**Earth bar with test disconnect: product brief**

**Who and why**
- Electrical contractors need a main earthing terminal for 230/400 V buildings: a copper earth bar with a disconnecting link.
- Four protective or bonding conductors meet one conductor to the earth rods. At each periodic test the rods are separated, measured alone and reconnected.

**Must fit**
- Five cable lugs for M10, hole 10.5 mm, palms up to 34 mm wide and 6 mm thick.
- A wall, with No. 12 screws (5.5 mm shank) in one straight row, so that one fitter can mark and drill a single line.

**Targets**
- Size in service: at most 400 mm long, 120 mm wide and 100 mm off the wall.
- Mass: under 3 kg, to be held in one hand while it is fixed.
- Earth fault: 25 kA for one second. The copper warms by no more than 70 K, and the terminals stay sound.
- Resistance from the rod conductor to any way: under 1 milliohm when connected.
- Live copper to mounting: at least 8 mm through air and 14 mm over surfaces.
- Disconnected: at least 8 mm of air between the two sides.
- Cable pull: 500 N at any terminal, in any direction, with no lasting bend.

**Use**
- Disconnecting needs a tool, and is done with the supply off.
- While disconnecting, nothing comes loose that can be dropped or lost, and the open state holds itself.
- All terminal and test work is done from the front with ordinary spanners, at 20 Nm.
- Indoors, in plant rooms with occasional condensation.

**Business**
- 3,000 a year.
- A mid-priced trade product: cost matters, but buyers expect solid copper and long life.
- We have the usual resources of an electrical hardware firm: machining, casting, press and sheet work, plastics moulding, plating and assembly, in house or at regular suppliers. Standard hardware is bought.

**Design reasoning**

## What the fault and the cables ask for

Two cases size this product.

- **Fault.** One second is too short for heat to leave the copper. It warms by about 0.005 K for each (A/mm²)² at first, and by 0.0056 K on average over a 64 K rise from 20 °C, as its resistance climbs. The 70 K limit applies where a hole narrows the bar.
- **Cable pull.** 500 N acts where a lug sits, well off the wall, so it pries at the wall screws.

In normal service only leakage flows.

## Two bars in line, joined by copper

The rod conductor gets its own short bar, the four ways share a long one, and a link bridges them.

| Choice | Options weighed | Result |
|---|---|---|
| Bar layout | Side by side: 50 + 8 + 50 = 108 mm | Leaves 12 mm of the width for wall screws and a driver: too tight |
| | **In line, 25 mm apart** | 330 mm long, 100 mm wide |
| Copper section | 40 × 6: 174 mm² at an 11 mm hole | 127 K: fails |
| | 50 × 5: 195 mm² | 97 K: fails |
| | 50 × 10 | Adds about 0.65 kg, to about 3.2 kg: fails |
| | **50 × 6: 234 mm²** | 25,000/234 = 107 A/mm², 64 K |
| Disconnection | Link lifted off | Link and bolts can be dropped |
| | Knife blade in spring jaws | More pieces, and contact depends on springs |
| | **Link swinging on a slackened bolt** | Nothing comes off; bolts give the pressure |
| Terminal | Thread tapped in the bar | Only four turns in 6 mm of copper |
| | Loose through-bolt | Its head must be held behind the bar, not from the front |
| | **Fixed stud with two nuts** | Worked from the front |

The ways stand at 35 mm pitch, which leaves 1 mm between 34 mm palms. A 50 mm pitch would make the product 435 mm long.

## A link that opens without losing anything

The link is 85 mm of the same flat bar and overlaps each bar by 30 mm. Two M10 bolts, 55 mm apart, clamp it. At 20 Nm each gives about 20/(0.2 × 0.010) = 10 kN, or 8 to 10 N/mm² on laps of about 1,040 to 1,180 mm².

One turn of each bolt frees the link. It turns about the bolt on the rod side, while a slot open to its rear edge leaves the other bolt. A neck under each bolt head keeps the washer captive. Three details make the swing work:

- The open slot is flared by 15°, because the bolt leaves it on an arc.
- One corner is cropped by 15 mm. Uncropped, it would sweep a radius of 29 mm; the rod stud's nut can come to 26 mm from the pivot. That stud stands 38 mm from the pivot bolt, because at 35 mm its nut could come to 23 mm and stop the link.
- The pivot hole is a slot with 6 mm of float, so the link still reaches bolts that stand too far apart.

At a quarter turn the link is 15 mm from the long bar. Nipping the pivot bolt holds it there. An outer bolt still fixes each bar.

## Studs that stay put

A brass M10 × 40 screw comes up through the bar. Its head and a lower nut grip the copper, with a conical washer under the head to keep the grip as the joint settles. The lug lies on the lower nut, under a thin conical washer and an upper nut. A second spanner holds the lower nut by its two flats during tightening.

The lower nut also lifts the lug to 8.4 mm above the bar, so its palm clears the 6 mm link as it swings. The fault current then passes through this nut, so it is copper, 24 mm round with flats 16 mm apart. It offers 255 mm² without the brass stud: 98 A/mm², or about 59 K in C14500, which turns well but conducts up to a tenth less than ETP. A copper nut of standard size would offer about 100 mm² and warm by over 500 K.

With a 6 mm palm fitted, 7.4 mm of stud remains above the nut. A 35 mm screw would serve one palm; 40 mm also takes two.

## Holding the copper off the wall

Four moulded posts carry the bars. Each has a blind brass insert at either end, with 7 mm of solid resin between, so that the steel base cannot bridge the open link. Two inserts of 14.5 mm plus 7 mm set the height of 36 mm.

The long bar spans 175 mm between posts. With 500 N straight out at an inner stud, the moment is 500 × 70 × 105/175 = 21 Nm. Over 234 mm³ at the hole that is 90 N/mm², and drawn copper of temper R250 yields at 200 or more, so no middle post is needed. That temper has yet to be specified.

The base is a top-hat section in 2.5 mm steel. Its crown stands 15 mm off the wall, which leaves 1.9 mm below the post screws' heads. All six wall holes are in the rear flange, 11 mm outside the copper's edge, so a driver reaches them with the product assembled. That flange is 30 mm wide, with 19 mm behind the screws as a heel.

## Made by punch, brake, mould and lathe

| Piece | Material | Process | What it asks of the shape |
|---|---|---|---|
| Main bar, electrode bar | copper ETP | punched and cropped from drawn flat | one section, one 11 mm hole size |
| Link | copper ETP | slots and corner punched, cropped | flat, round slot ends |
| Base | galvanised steel S350GD | laser-cut, four bends | one bend radius, holes clear of bends |
| Insulator, 4 | BMC | pressed over its inserts | draft both ways from the band's top edge |
| Insert, 8 | brass C360 | turned from rod | everything cut from one end, then parted |
| Lower nut, 5 | copper C14500 | turned from rod, two flats milled | round, threaded right through |

At 3,000 a year the base uses only about 1 km of section, too little for roll-forming tools. The 12,000 posts justify a mould.

Bought parts are ISO 4017 screws in steel and brass (the 16 mm length is sold under DIN 933), ISO 4032 brass nuts, plain, split and conical washers, and ISO 10644 bolts with captive washers. Lengths are chosen so that screws enter the 13 mm deep inserts by 9.3 mm (base), 11 mm (link) and 12 mm (ends). None bottoms.

## Building it up

1. Mould the inserts into the posts.
2. Screw the posts to the base from below, with plain and lock washers.
3. Fit the studs, nuts and washers to both bars on the bench, while the heads can be reached. Hold the lower nuts with their flats square across the bar, so that a spanner reaches them from the front.
4. Lay on the bars and start the end bolts with their washers.
5. Lay on the link and start its bolts. Tighten all four, holding the posts by their flats.
6. Measure the link's resistance and the insulation to the base.

## Where it stands against the brief

| Target | Verdict |
|---|---|
| Five M10 lugs, 34 × 6 mm palms | Met |
| One row of No. 12 screws | Met: six 6.5 mm holes at 60 mm |
| 400 × 120 × 100 mm | Met with the link shut: 330 × 100 × 88.5 mm. Open, it is over 120 mm wide: a question for the buyer |
| Under 3 kg | Met: 2.57 kg |
| 25 kA for 1 s, copper | Bars met by calculation: 64 K at a stud hole, against 70 K. Link beside its open slot: to be tested, once the current there is worked out; its 120 mm² bears about 13 kA within 70 K |
| 25 kA for 1 s, terminals | Copper lower nuts met by calculation: about 59 K. Their contacts: to be tested |
| Under 1 milliohm | To be tested; the copper takes about 0.013 |
| 8 mm air, 14 mm surface to mounting | Met: 27 mm under the stud heads, 36 mm over a post |
| 8 mm when disconnected | Met: 15 mm at a quarter turn, about 11 mm at the end of the swing |
| 500 N cable pull | To be tested at an end terminal: about 250 N/mm² expected in the base, which yields at 350 |
| Tool needed, nothing loose, stays open | Met, once the pivot bolt is nipped |
| Front access, 20 Nm | Access met, with two spanners at a terminal. 20 Nm not shown for the brass studs: 10 kN on 58 mm² is 172 N/mm², about 220 with the twist, so a grade that yields above that must be specified |
| Indoor damp | Brass and copper suit it; zinc-plated bolts against copper, and the base's bare cut edges, are to be tested |
| 3,000 a year | Met: the processes suit it |
| Mid-range cost | Not costed: pieces, tools and assembly have to be priced before release |

These weak spots stay open:

- **Terminals in a fault.** The rod terminal carries the whole fault. A standard brass nut and the stud would offer about 200 mm², so 125 A/mm² would warm them by over 320 K if no heat left. The copper lower nut stays at about 59 K by the same sum, but contact resistance adds some, and only a test shows how much. Terminals should be retightened after a fault. But if the test slackens one, it hasn't stayed sound, and its washers or nuts must change.
- **Pull toward the rear flange.** 500 N at 65.4 mm over a 19 mm heel puts 1,720 N on the six screws together. Spread over the full length, the flange sees about 108 N/mm² at the hole line; near an end terminal I expect about twice that, and some 3 mm of lift at the front. Heavy cables should be cleated nearby. A pull slanting outward has an arm of 75 mm. The screws then hold 500 × 75/19 plus its outward 240 N, about 2,200 N, and the flange reaches about 250 N/mm². DX51D has no guaranteed yield strength, so the base is S350GD, which yields at 350 or more. Its bends have to be tried, and an end terminal pulled, because the doubling is a guess; the flange's stress there must also be calculated before release.
- **Closing the link.** It must first be pushed home along its pivot slot, or its edge butts against the other bolt.
- **Room in front.** At a quarter turn the link reaches 25 mm past the base, or 31 mm if slid out. On the way its corner sweeps 29 mm past the base, or 35 mm if slid out. That makes 125 to 135 mm in all. If the buyer wants the 120 mm kept during a test too, the link needs another way to open.

The fault test, the trial bends, the flange calculation, the pull at an end terminal, the choice of copper temper and brass grade, and the costing hold up the release, the fault test above all, because a terminal loosened by a fault can cut the building off from its earth rods.

design.py (build123d, millimetres) builds the pieces and their assembly, and ends with product, the parts list, where each made piece names the folder of its shop programs. Its other words: bodies: what moves as one, the first standing still; joins: how the copies of a body hold; joints: a tree, each at 0 in the pose drawn; after: joints that move first; holds_by: the pair that keeps a setting, or hand, or load; stops: copies that meet at the end of a range; order: each copy with the way it comes from, and how far; show: about six seconds of the product at work; stands: false if it is held, hung or bolted down; mounted: what a wall, door or bench holds; comes_out: pulls right out; yearly: how many are made in a year; spec: the ratings, loads, sizes and flows of such a product; tools: tool points with their payload.

FILE: design.py
"""Copper earth bar, four ways, with a swinging disconnecting link."""
from math import acos, cos, degrees, radians, sin, tan

from build123d import *


# Fasteners, ISO metric coarse
THREAD_D = 10
THREAD_PITCH = 1.5
HOLE_D = 11  # ISO 273 medium clearance
HEX_AF = 16
HEX_R = HEX_AF / 2 / cos(radians(30))
HEX_CHAMFER = 0.8
TIP_CHAMFER, STUD_TIP_CHAMFER = 0.6, 1.2
HEAD_H = 6.4
NUT_H = 8.4
LOWER_NUT_D = 24  # copper, wide enough to carry the fault without the brass stud
WASHER_BORE = 10.5
WASHER_D, WASHER_T = 20, 2
NECK_D, NECK_L, CAPTIVE_BORE = 9, 3, 9.35  # ISO 10644: the thread is rolled after the washer is on
STUD_WASHER_T = 1.25  # conical, pressed flat from 1.55
HEAD_WASHER_D, HEAD_WASHER_T = 23, 2.5  # DIN 6796, conical, pressed flat from 3.2
LOCK_WASHER_D, LOCK_WASHER_T, LOCK_WASHER_SPLIT = 18, 2.2, 1  # pressed flat from twice this height
STUD_L = 40  # stud M10, for lugs with a 10.5 hole
END_BOLT_L, LINK_BOLT_L, BASE_SCREW_L = 20, 25, 16  # each enters its insert by 9 to 12

# Copper: EN 13601 drawn flat bar with eased edges
BAR_W, BAR_T = 50, 6
BAR_EDGE_R = 0.4
WAYS = 4
PITCH = 35  # for lug palms up to 34 wide, 150 mm2
END_MARGIN = 15
GAP = 25
PIVOT_TO_STUD = 38  # the link swings past this stud's lower nut
ELECTRODE_HOLES = [END_MARGIN, END_MARGIN + 2 * PITCH - PIVOT_TO_STUD, END_MARGIN + 2 * PITCH]
MAIN_HOLES = [END_MARGIN + i * PITCH for i in range(WAYS + 2)]
ELECTRODE_L = ELECTRODE_HOLES[-1] + END_MARGIN
MAIN_L = MAIN_HOLES[-1] + END_MARGIN

# Link, measured from its pivot bolt
LINK_SPAN = GAP + 2 * END_MARGIN
LINK_L = LINK_SPAN + 2 * END_MARGIN
LINK_CROP = 15
PIVOT_SLOT_W, PIVOT_FLOAT = 10.5, 6  # ISO 273 fine clearance
MOUTH_FLARE = 15  # degrees

# Base: top-hat section
BASE_L = ELECTRODE_L + GAP + MAIN_L
BASE_H, CROWN_W, FRONT_FLANGE = 15, 50, 20
REAR_FLANGE = 30  # its heel behind the wall screws takes the cables' prying
BASE_W = FRONT_FLANGE + CROWN_W + REAR_FLANGE
BASE_T, BEND_R, BASE_CORNER_R = 2.5, 2.5, 1  # gauge for 500 N of cable pull on one fixed flange
WALL_HOLES, WALL_HOLE_D = 6, 6.5  # for No. 12 wall screws
WALL_HOLE_PITCH, WALL_HOLE_EDGE = 60, 19  # along the rear flange
WALL_HOLE_Y = CROWN_W / 2 + REAR_FLANGE - WALL_HOLE_EDGE
WALL_HOLE_XS = [BASE_L / 2 + (i - (WALL_HOLES - 1) / 2) * WALL_HOLE_PITCH for i in range(WALL_HOLES)]

# Insulator
POST_H = 36
POST_END_D, POST_WAIST_D = 25, 27
BAND_D, BAND_H, BAND_AF = 32, 10, 28  # two flats for a 28 mm spanner
BAND_TOP = (POST_H + BAND_H) / 2  # the mould parts here
BAND_DRAFT = 1
POST_EDGE_R = 0.5

# Blind brass insert, measured from its mouth
POST_WEB = 7  # resin between the inserts, more than the 6.3 of creepage for 400 V
INSERT_D, INSERT_FLOOR = 16, 1.5
RELIEF_D, RELIEF_W = 10.3, 2.65  # the thread runs at full depth into this, so a bolt cannot bind
INSERT_L = (POST_H - POST_WEB) / 2
INSERT_HOLE_L = INSERT_L - INSERT_FLOOR
INSERT_THREAD_L = INSERT_HOLE_L - RELIEF_W
INSERT_GROOVE_D, INSERT_GROOVE_W, INSERT_GROOVE_AT = 14, 3, 6
INSERT_CHAMFER = 0.5
TAP_DRILL_D = THREAD_D - THREAD_PITCH

# Places in the product
MAIN_X = ELECTRODE_L + GAP
PIVOT_X = ELECTRODE_HOLES[-1]
LATCH_X = PIVOT_X + LINK_SPAN
END_XS = [END_MARGIN, BASE_L - END_MARGIN]
LINK_XS = [PIVOT_X, LATCH_X]
POST_XS = sorted(END_XS + LINK_XS)
STUD_XS = [ELECTRODE_HOLES[1]] + [MAIN_X + x for x in MAIN_HOLES[1:-1]]
BASE_WASHER_Z = BASE_H - BASE_T - WASHER_T
LOCK_WASHER_Z = BASE_WASHER_Z - LOCK_WASHER_T
BAR_Z = BASE_H + POST_H
BAR_TOP = BAR_Z + BAR_T
LINK_TOP = BAR_TOP + BAR_T
STUD_Z = BAR_Z - HEAD_WASHER_T
LUG_Z = BAR_TOP + NUT_H

# Where the flats stand once tightened, degrees
POST_TURNS = [70, 75, -45, -70]
END_BOLT_TURNS = [25, -10]
LINK_BOLT_TURNS = [0, 10]
LOWER_NUT_TURNS = [0, 4, -3, 2, -5]
UPPER_NUT_TURNS = [20, 0, 25, -10, 35]


def make_base():
    """Top hat; the crown keeps the screw heads off the wall."""
    web_y = CROWN_W / 2
    toe_y = web_y + FRONT_FLANGE
    with BuildPart() as base:
        with BuildSketch(Plane.YZ) as section:
            Polygon((0, BASE_H), (0, BASE_H - BASE_T), (web_y - BASE_T, BASE_H - BASE_T), (web_y - BASE_T, 0),
                    (toe_y, 0), (toe_y, BASE_T), (web_y, BASE_T), (web_y, BASE_H), align=None)
            for corner, radius in [((web_y, BASE_H), BEND_R + BASE_T), ((web_y - BASE_T, BASE_H - BASE_T), BEND_R),
                                   ((web_y - BASE_T, 0), BEND_R + BASE_T), ((web_y, BASE_T), BEND_R)]:
                fillet(section.vertices().sort_by_distance(corner)[0], radius)
            mirror(about=Plane.YZ)
            with Locations((toe_y, 0)):
                Rectangle(REAR_FLANGE - FRONT_FLANGE, BASE_T, align=Align.MIN)
        extrude(amount=BASE_L)
        uprights = base.edges().filter_by(Axis.Z).group_by(Axis.Y)
        fillet(uprights[0] + uprights[-1], BASE_CORNER_R)
        with Locations(*[(x, 0, BASE_H) for x in POST_XS]):
            Hole(HOLE_D / 2)
        with Locations(*[(x, WALL_HOLE_Y, BASE_T) for x in WALL_HOLE_XS]):
            Hole(WALL_HOLE_D / 2)
    return base.part


def cropped_flat(start, length):
    """A length of the drawn copper; the shear rolls its ends over."""
    with BuildPart() as flat:
        with Locations((start, 0, 0)):
            Box(length, BAR_W, BAR_T, align=(Align.MIN, Align.CENTER, Align.MIN))
        fillet(flat.edges().filter_by(Plane.XY), BAR_EDGE_R)
    return flat.part


def punched_bar(length, holes):
    """Its two end holes lie on insulators; the others take studs."""
    with BuildPart() as bar:
        add(cropped_flat(0, length))
        with Locations(*[(x, 0, BAR_T) for x in holes]):
            Hole(HOLE_D / 2)
    return bar.part


def make_electrode_bar():
    return punched_bar(ELECTRODE_L, ELECTRODE_HOLES)


def make_main_bar():
    return punched_bar(MAIN_L, MAIN_HOLES)


def mouth_points(y_out):
    """The link's open slot, from y_out down its flared side, round its end and up its straight side."""
    r, flare = HOLE_D / 2, radians(MOUTH_FLARE)
    y_centre = r - THREAD_D / 2  # the slot's end stops on the bolt
    x, y = LINK_SPAN - r * cos(flare), y_centre - r * sin(flare)
    return [(x - (y_out - y) * tan(flare), y_out), (x, y), (LINK_SPAN + r, y_centre), (LINK_SPAN + r, y_out)]


def make_link():
    """Turns on one bolt and hooks under the other."""
    with BuildPart() as link:
        add(cropped_flat(-END_MARGIN, LINK_L))
        with BuildSketch():
            # The open slot is flared so that the bolt leaves it on an arc.
            lip, heel, toe, tip = mouth_points(BAR_W / 2)
            with BuildLine():
                Polyline(toe, tip, lip, heel)
                RadiusArc(heel, toe, -HOLE_D / 2)
            make_face()
            # The slotted pivot hole lets the link reach bolts that stand too far apart.
            with Locations((-PIVOT_FLOAT / 2, 0)):
                SlotCenterToCenter(PIVOT_FLOAT, PIVOT_SLOT_W)
            # The cropped corner swings past the electrode stud.
            with Locations((-END_MARGIN, -BAR_W / 2)):
                Polygon((0, 0), (LINK_CROP, 0), (0, LINK_CROP), align=None)
        extrude(amount=BAR_T, mode=Mode.SUBTRACT)
    return link.part


def insert_blank():
    """The insert's outside: the knurl takes the torque, the groove the pull."""
    # The lathe rolls the knurl; it is drawn plain
    with BuildPart() as blank:
        Cylinder(INSERT_D / 2, INSERT_L, align=(Align.CENTER, Align.CENTER, Align.MAX))
        chamfer(blank.edges().sort_by(Axis.Z)[0], INSERT_CHAMFER)
        with BuildSketch(Plane.XY.offset(-INSERT_GROOVE_AT)):
            Circle(INSERT_D / 2)
            Circle(INSERT_GROOVE_D / 2, mode=Mode.SUBTRACT)
        extrude(amount=-INSERT_GROOVE_W, mode=Mode.SUBTRACT)
    return blank.part


def make_insert():
    with BuildPart() as insert:
        add(insert_blank())
        Hole(TAP_DRILL_D / 2, INSERT_HOLE_L)
        CounterSinkHole(THREAD_D / 2, THREAD_D / 2 + INSERT_CHAMFER, INSERT_THREAD_L, 90)
        with BuildSketch(Plane.XY.offset(-INSERT_THREAD_L)):
            Circle(RELIEF_D / 2)
        extrude(amount=-RELIEF_W, mode=Mode.SUBTRACT)
    return insert.part


INSERT_SEATS = [Rot(180, 0, 0), Pos(0, 0, POST_H)]


def insulator_body():
    """Tapered drum with a spanner band."""
    with BuildPart() as post:
        with BuildSketch(Plane.XZ) as profile:
            Polygon((0, 0), (POST_END_D / 2, 0), (POST_WAIST_D / 2, BAND_TOP - BAND_H),
                    (POST_WAIST_D / 2, BAND_TOP), (POST_END_D / 2, POST_H), (0, POST_H), align=None)
            fillet(profile.vertices().group_by(Axis.X)[1], POST_EDGE_R)
        revolve(axis=Axis.Z)
        with BuildSketch(Plane.XY.offset(BAND_TOP)):
            Circle(BAND_D / 2)
            Rectangle(BAND_D, BAND_AF, mode=Mode.INTERSECT)
        extrude(amount=-BAND_H, taper=BAND_DRAFT)
    return post.part


def make_insulator():
    """Solid resin parts the two inserts, so the base cannot bridge an open link."""
    with BuildPart() as post:
        add(insulator_body())
        with Locations(*INSERT_SEATS):
            add(insert_blank(), mode=Mode.SUBTRACT)
    return post.part


def hexagon(height):
    """Bolt head or nut blank, chamfered on both faces."""
    with BuildPart() as body:
        with BuildSketch(Plane.XZ):
            Polygon((0, 0), (HEX_AF / 2, 0), (HEX_R, HEX_CHAMFER), (HEX_R, height - HEX_CHAMFER),
                    (HEX_AF / 2, height), (0, height), align=None)
        revolve(axis=Axis.Z)
        with BuildSketch():
            RegularPolygon(HEX_R, 6)
        extrude(amount=height, mode=Mode.INTERSECT)
    return body.part


def make_screw(length, tip=TIP_CHAMFER):
    with BuildPart() as screw:
        Cylinder(THREAD_D / 2, length, align=(Align.CENTER, Align.CENTER, Align.MAX))
        chamfer(screw.edges().sort_by(Axis.Z)[0], tip)
        add(hexagon(HEAD_H))
    return screw.part


def make_link_bolt():
    """Its neck keeps the washer up under the head while the link is open."""
    with BuildPart() as bolt:
        add(make_screw(LINK_BOLT_L))
        with BuildSketch():
            Circle(THREAD_D / 2)
            Circle(NECK_D / 2, mode=Mode.SUBTRACT)
        extrude(amount=-NECK_L, mode=Mode.SUBTRACT)
    return bolt.part


def make_nut():
    with BuildPart() as nut:
        add(hexagon(NUT_H))
        Hole(THREAD_D / 2)
        chamfer(nut.edges().filter_by(GeomType.CIRCLE).group_by(SortBy.RADIUS)[0], TIP_CHAMFER)
    return nut.part


def make_lower_nut():
    """Round, to give the fault current room; two flats take the upper nut's size of spanner."""
    with BuildPart() as nut:
        with BuildSketch():
            Circle(LOWER_NUT_D / 2)
            Rectangle(HEX_AF, 2 * LOWER_NUT_D, mode=Mode.INTERSECT)
        extrude(amount=NUT_H)
        Hole(THREAD_D / 2)
        chamfer(nut.edges().filter_by(GeomType.CIRCLE).group_by(SortBy.RADIUS)[0], TIP_CHAMFER)
    return nut.part


def make_washer(outside, thickness, split=0, bore=WASHER_BORE):
    with BuildPart() as washer:
        with BuildSketch():
            Circle(outside / 2)
            Circle(bore / 2, mode=Mode.SUBTRACT)
            if split:
                Rectangle(outside, split, align=(Align.MIN, Align.CENTER), mode=Mode.SUBTRACT)
        extrude(amount=thickness)
    return washer.part


def row(xs, z, turns=None):
    """Places on the centre line at height z."""
    return [Location((x, 0, z), (0, 0, turn)) for x, turn in zip(xs, turns or [0] * len(xs))]


if __name__ == "__main__":
    insulator, insert = make_insulator(), make_insert()
    nut, lower_nut = make_nut(), make_lower_nut()
    stud, base_screw = make_screw(STUD_L, STUD_TIP_CHAMFER), make_screw(BASE_SCREW_L)
    end_bolt, link_bolt = make_screw(END_BOLT_L), make_link_bolt()
    washer = make_washer(WASHER_D, WASHER_T)
    link_washer = make_washer(WASHER_D, WASHER_T, bore=CAPTIVE_BORE)
    stud_washer, head_washer = make_washer(WASHER_D, STUD_WASHER_T), make_washer(HEAD_WASHER_D, HEAD_WASHER_T)
    lock_washer = make_washer(LOCK_WASHER_D, LOCK_WASHER_T, LOCK_WASHER_SPLIT)
    posts = row(POST_XS, BASE_H, POST_TURNS)
    head_down = Rot(180, 0, 0)
    assembly = Compound(children=[
        Location((0, 0, 0)) * make_base(),  # Base-1
        *[post * insulator for post in posts],  # Insulator
        *[post * seat * insert for post in posts for seat in INSERT_SEATS],  # Insert
        *[at * washer for at in row(POST_XS, BASE_WASHER_Z)],  # Base washer
        *[at * lock_washer for at in row(POST_XS, LOCK_WASHER_Z)],  # Lock washer
        *[at * head_down * base_screw for at in row(POST_XS, LOCK_WASHER_Z)],  # Base screw
        Location((0, 0, BAR_Z)) * make_electrode_bar(),  # Electrode bar-1
        Location((MAIN_X, 0, BAR_Z)) * make_main_bar(),  # Main bar-1
        Location((PIVOT_X, 0, BAR_TOP)) * make_link(),  # Link-1
        *[at * washer for at in row(END_XS, BAR_TOP)],  # Washer
        *[at * link_washer for at in row(LINK_XS, LINK_TOP)],  # Link washer
        *[at * end_bolt for at in row(END_XS, BAR_TOP + WASHER_T, END_BOLT_TURNS)],  # End bolt
        *[at * link_bolt for at in row(LINK_XS, LINK_TOP + WASHER_T, LINK_BOLT_TURNS)],  # Link bolt
        *[at * head_washer for at in row(STUD_XS, STUD_Z)],  # Head washer
        *[at * head_down * stud for at in row(STUD_XS, STUD_Z)],  # Stud screw
        *[at * lower_nut for at in row(STUD_XS, BAR_TOP, LOWER_NUT_TURNS)],  # Lower nut
        *[at * stud_washer for at in row(STUD_XS, LUG_Z)],  # Stud washer
        *[at * nut for at in row(STUD_XS, LUG_Z + STUD_WASHER_T, UPPER_NUT_TURNS)],  # Upper nut
    ])


def copies(name, numbers):
    return [f"{name}-{n}" for n in numbers]


def studded(bar, studs):
    """A bar gets its studs on the bench, while their heads can be reached."""
    return [{"put": [bar]},
            *[{"put": copies(name, studs), "from": DOWN, "travel": 45} for name in ("Head washer", "Stud screw")],
            *[{"put": copies(name, studs), "from": UP, "travel": 35} for name in ("Lower nut", "Stud washer", "Upper nut")]]


UP, DOWN = [0, 0, 1], [0, 0, -1]
POSTS = range(1, len(POST_XS) + 1)
STUDS = range(1, len(STUD_XS) + 1)
CAPTIVE_BOLT = f"hexagon screw with captive plain washer ISO 10644 M10x{LINK_BOLT_L} 8.8, zinc-plated"
SLACK = 360  # one turn of each link bolt frees the link
BOLT_OUT, NUT_OFF = 8 * 360, 15 * 360  # off their threads
LUG_ROOM = 4 * 360  # opens a terminal for a 6 mm palm
# The link opens until its front edge meets a corner of the electrode stud's lower nut.
NUT_CORNER = LOWER_NUT_TURNS[0] - degrees(acos(HEX_AF / LOWER_NUT_D))
STOP_CORNER = Vector(PIVOT_TO_STUD, 0) - Vector(LOWER_NUT_D / 2, 0).rotate(Axis.Z, NUT_CORNER)
LINK_SWING = 90 + degrees(acos(BAR_W / 2 / STOP_CORNER.length) - acos(STOP_CORNER.X / STOP_CORNER.length))

product = {
    "name": "Copper earth bar, four ways, with disconnecting link",
    "yearly": 3000,
    "pieces": {
        "Base": {"folder": "base", "material": "galvanised steel S350GD", "finish": "zinc steel"},
        "Electrode bar": {"folder": "electrode_bar", "material": "copper ETP", "finish": "copper"},
        "Main bar": {"folder": "main_bar", "material": "copper ETP", "finish": "copper"},
        "Link": {"folder": "link", "material": "copper ETP", "finish": "copper"},
        "Insulator": {"folder": "insulator", "material": "BMC", "finish": "#d0200f plastic"},
        "Insert": {"folder": "insert", "material": "brass C360", "finish": "brass",
                   "threads": [{"male": False, "d": THREAD_D, "pitch": THREAD_PITCH,
                                "from": [0, 0, 0], "to": [0, 0, -INSERT_THREAD_L]}]},
        "End bolt": {"bought": f"ISO4017 M10x{END_BOLT_L}", "finish": "zinc steel"},
        "Link bolt": {"bought": CAPTIVE_BOLT, "material": "steel", "finish": "zinc steel",
                      "threads": [{"male": True, "d": THREAD_D, "pitch": THREAD_PITCH,
                                   "from": [0, 0, -NECK_L], "to": [0, 0, -LINK_BOLT_L]}]},
        "Link washer": {"bought": CAPTIVE_BOLT, "material": "steel", "finish": "zinc steel"},
        # This length is sold under DIN 933.
        "Base screw": {"bought": f"ISO4017 M10x{BASE_SCREW_L}", "finish": "zinc steel"},
        "Washer": {"bought": "ISO7089 M10", "finish": "zinc steel"},
        "Base washer": {"bought": "ISO7089 M10", "finish": "zinc steel"},
        "Lock washer": {"bought": "split lock washer DIN 127 B M10, free height 4.4", "material": "spring steel", "finish": "zinc steel"},
        "Stud screw": {"bought": f"ISO4017 M10x{STUD_L}", "material": "brass", "finish": "brass"},
        "Lower nut": {"folder": "lower_nut", "material": "copper C14500", "finish": "copper",
                      "threads": [{"male": False, "d": THREAD_D, "pitch": THREAD_PITCH,
                                   "from": [0, 0, 0], "to": [0, 0, NUT_H]}]},
        "Upper nut": {"bought": "ISO4032 M10", "material": "brass", "finish": "brass"},
        # Two spring washers keep a terminal pressed as it settles and heats: nut on bar, and lug on nut.
        "Head washer": {"bought": "conical spring washer DIN 6796 M10, free height 3.2",
                        "material": "stainless spring steel 301", "finish": "stainless steel"},
        "Stud washer": {"bought": f"conical spring washer M10, {WASHER_D} x {STUD_WASHER_T}, free height 1.55",
                        "material": "phosphor bronze", "finish": "brass"},
    },
    "bodies": {"frame": ["Base-1"], "link": ["Link-1"],
               "pivot bolt": ["Link bolt-1", "Link washer-1"], "latch bolt": ["Link bolt-2", "Link washer-2"],
               **{f"nut {n}": [f"Upper nut-{n}"] for n in STUDS}},
    "joins": [[f"Insulator-{n}", f"Insert-{k}", "overmould"] for n in POSTS for k in (2 * n - 1, 2 * n)],
    "joints": [
        *[{"name": name, "type": "screw", "on": "frame", "moves": name, "at": [x, 0, BAR_Z], "axis": UP,
           "pitch": THREAD_PITCH, "range": [0, BOLT_OUT], "comes_out": True}
          for name, x in zip(("pivot bolt", "latch bolt"), LINK_XS)],
        # The pivot bolt clamps it on the electrode bar, open or shut; shut, the latch bolt clamps it on the main bar too.
        {"name": "link", "type": "hinge", "on": "frame", "moves": "link", "at": [PIVOT_X, 0, BAR_TOP], "axis": DOWN,
         "range": [0, LINK_SWING], "after": {"pivot bolt": SLACK, "latch bolt": SLACK},
         "holds_by": ["Electrode bar-1", "Link-1"]},
        *[{"name": f"nut {n}", "type": "screw", "on": "frame", "moves": f"nut {n}", "at": [x, 0, LUG_Z], "axis": UP,
           "pitch": THREAD_PITCH, "range": [0, NUT_OFF], "comes_out": True} for n, x in zip(STUDS, STUD_XS)],
    ],
    "stops": [{"joint": "link", "at": 0, "between": ["Link-1", "Link bolt-2"]},
              {"joint": "link", "at": LINK_SWING, "between": ["Link-1", "Lower nut-1"]}],
    "order": [
        {"put": ["Base-1"]},
        *[{"group": f"post {n}", "steps": [{"put": copies("Insert", (2 * n - 1, 2 * n))},
                                           {"put": [f"Insulator-{n}"], "from": UP, "travel": 40}]} for n in POSTS],
        {"put": [f"@post {n}" for n in POSTS], "from": UP, "travel": 20},
        {"put": copies("Base washer", POSTS), "from": DOWN, "travel": 20},
        {"put": copies("Lock washer", POSTS), "from": DOWN, "travel": 20},
        {"put": copies("Base screw", POSTS), "from": DOWN, "travel": 30},
        {"group": "electrode bar", "steps": studded("Electrode bar-1", STUDS[:1])},
        {"group": "main bar", "steps": studded("Main bar-1", STUDS[1:])},
        {"put": ["@electrode bar"], "from": UP, "travel": 20},
        {"put": ["@main bar"], "from": UP, "travel": 45},
        {"put": copies("Washer", (1, 2)), "from": UP, "travel": 35},
        {"put": copies("End bolt", (1, 2)), "from": UP, "travel": 50},
        {"put": ["Link-1"], "from": UP, "travel": 35},
        *[{"put": [f"Link bolt-{n}", f"Link washer-{n}"], "from": UP, "travel": 50} for n in (1, 2)],
    ],
    "show": [
        {"move": {"pivot bolt": SLACK, "latch bolt": SLACK}, "seconds": 1},
        {"move": {"link": 90}, "seconds": 1.3},
        {"move": {"nut 1": LUG_ROOM}, "seconds": 0.9},
        {"move": {"nut 1": 0}, "seconds": 0.9},
        {"move": {"link": 0}, "seconds": 1.3},
        {"move": {"pivot bolt": 0, "latch bolt": 0}, "seconds": 1},
    ],
    "stands": False,
    "mounted": ["Base-1"],
    "spec": {
        "size": [BASE_L, BASE_W, STUD_Z + STUD_L], "grams": 2570,
        # volts: of the system that it earths; amps, and ka for one second: what the copper section bears.
        "volts": 400, "hz": 50, "amps": 450, "ka": 25, "watts_lost": 8, "cooling": "AN", "ip": 0,
        # A lug lies on the lower nut, under the washer.
        "mates": [[f"Lower nut-{n}", "stud M10", [x, 0, LUG_Z], UP] for n, x in zip(STUDS, STUD_XS)],
        # With the pivot bolt taken out and the latch bolt slack, the link pulls off to the front.
        "swap": {"pull": [0, -1, 0], "grip": "Link-1", "release": "pivot bolt", "live": False, "tools": True},
        "loads": [{"joint": "latch bolt", "newton_metres": 20}, {"joint": "nut 3", "newton_metres": 20},
                  *[{"on": "Stud screw-3", "newtons": 500, "way": way, "at": [STUD_XS[2], 0, LUG_Z]}
                    for way in ([0, -1, 0], [0, 1, 0], UP)]],
    },
}
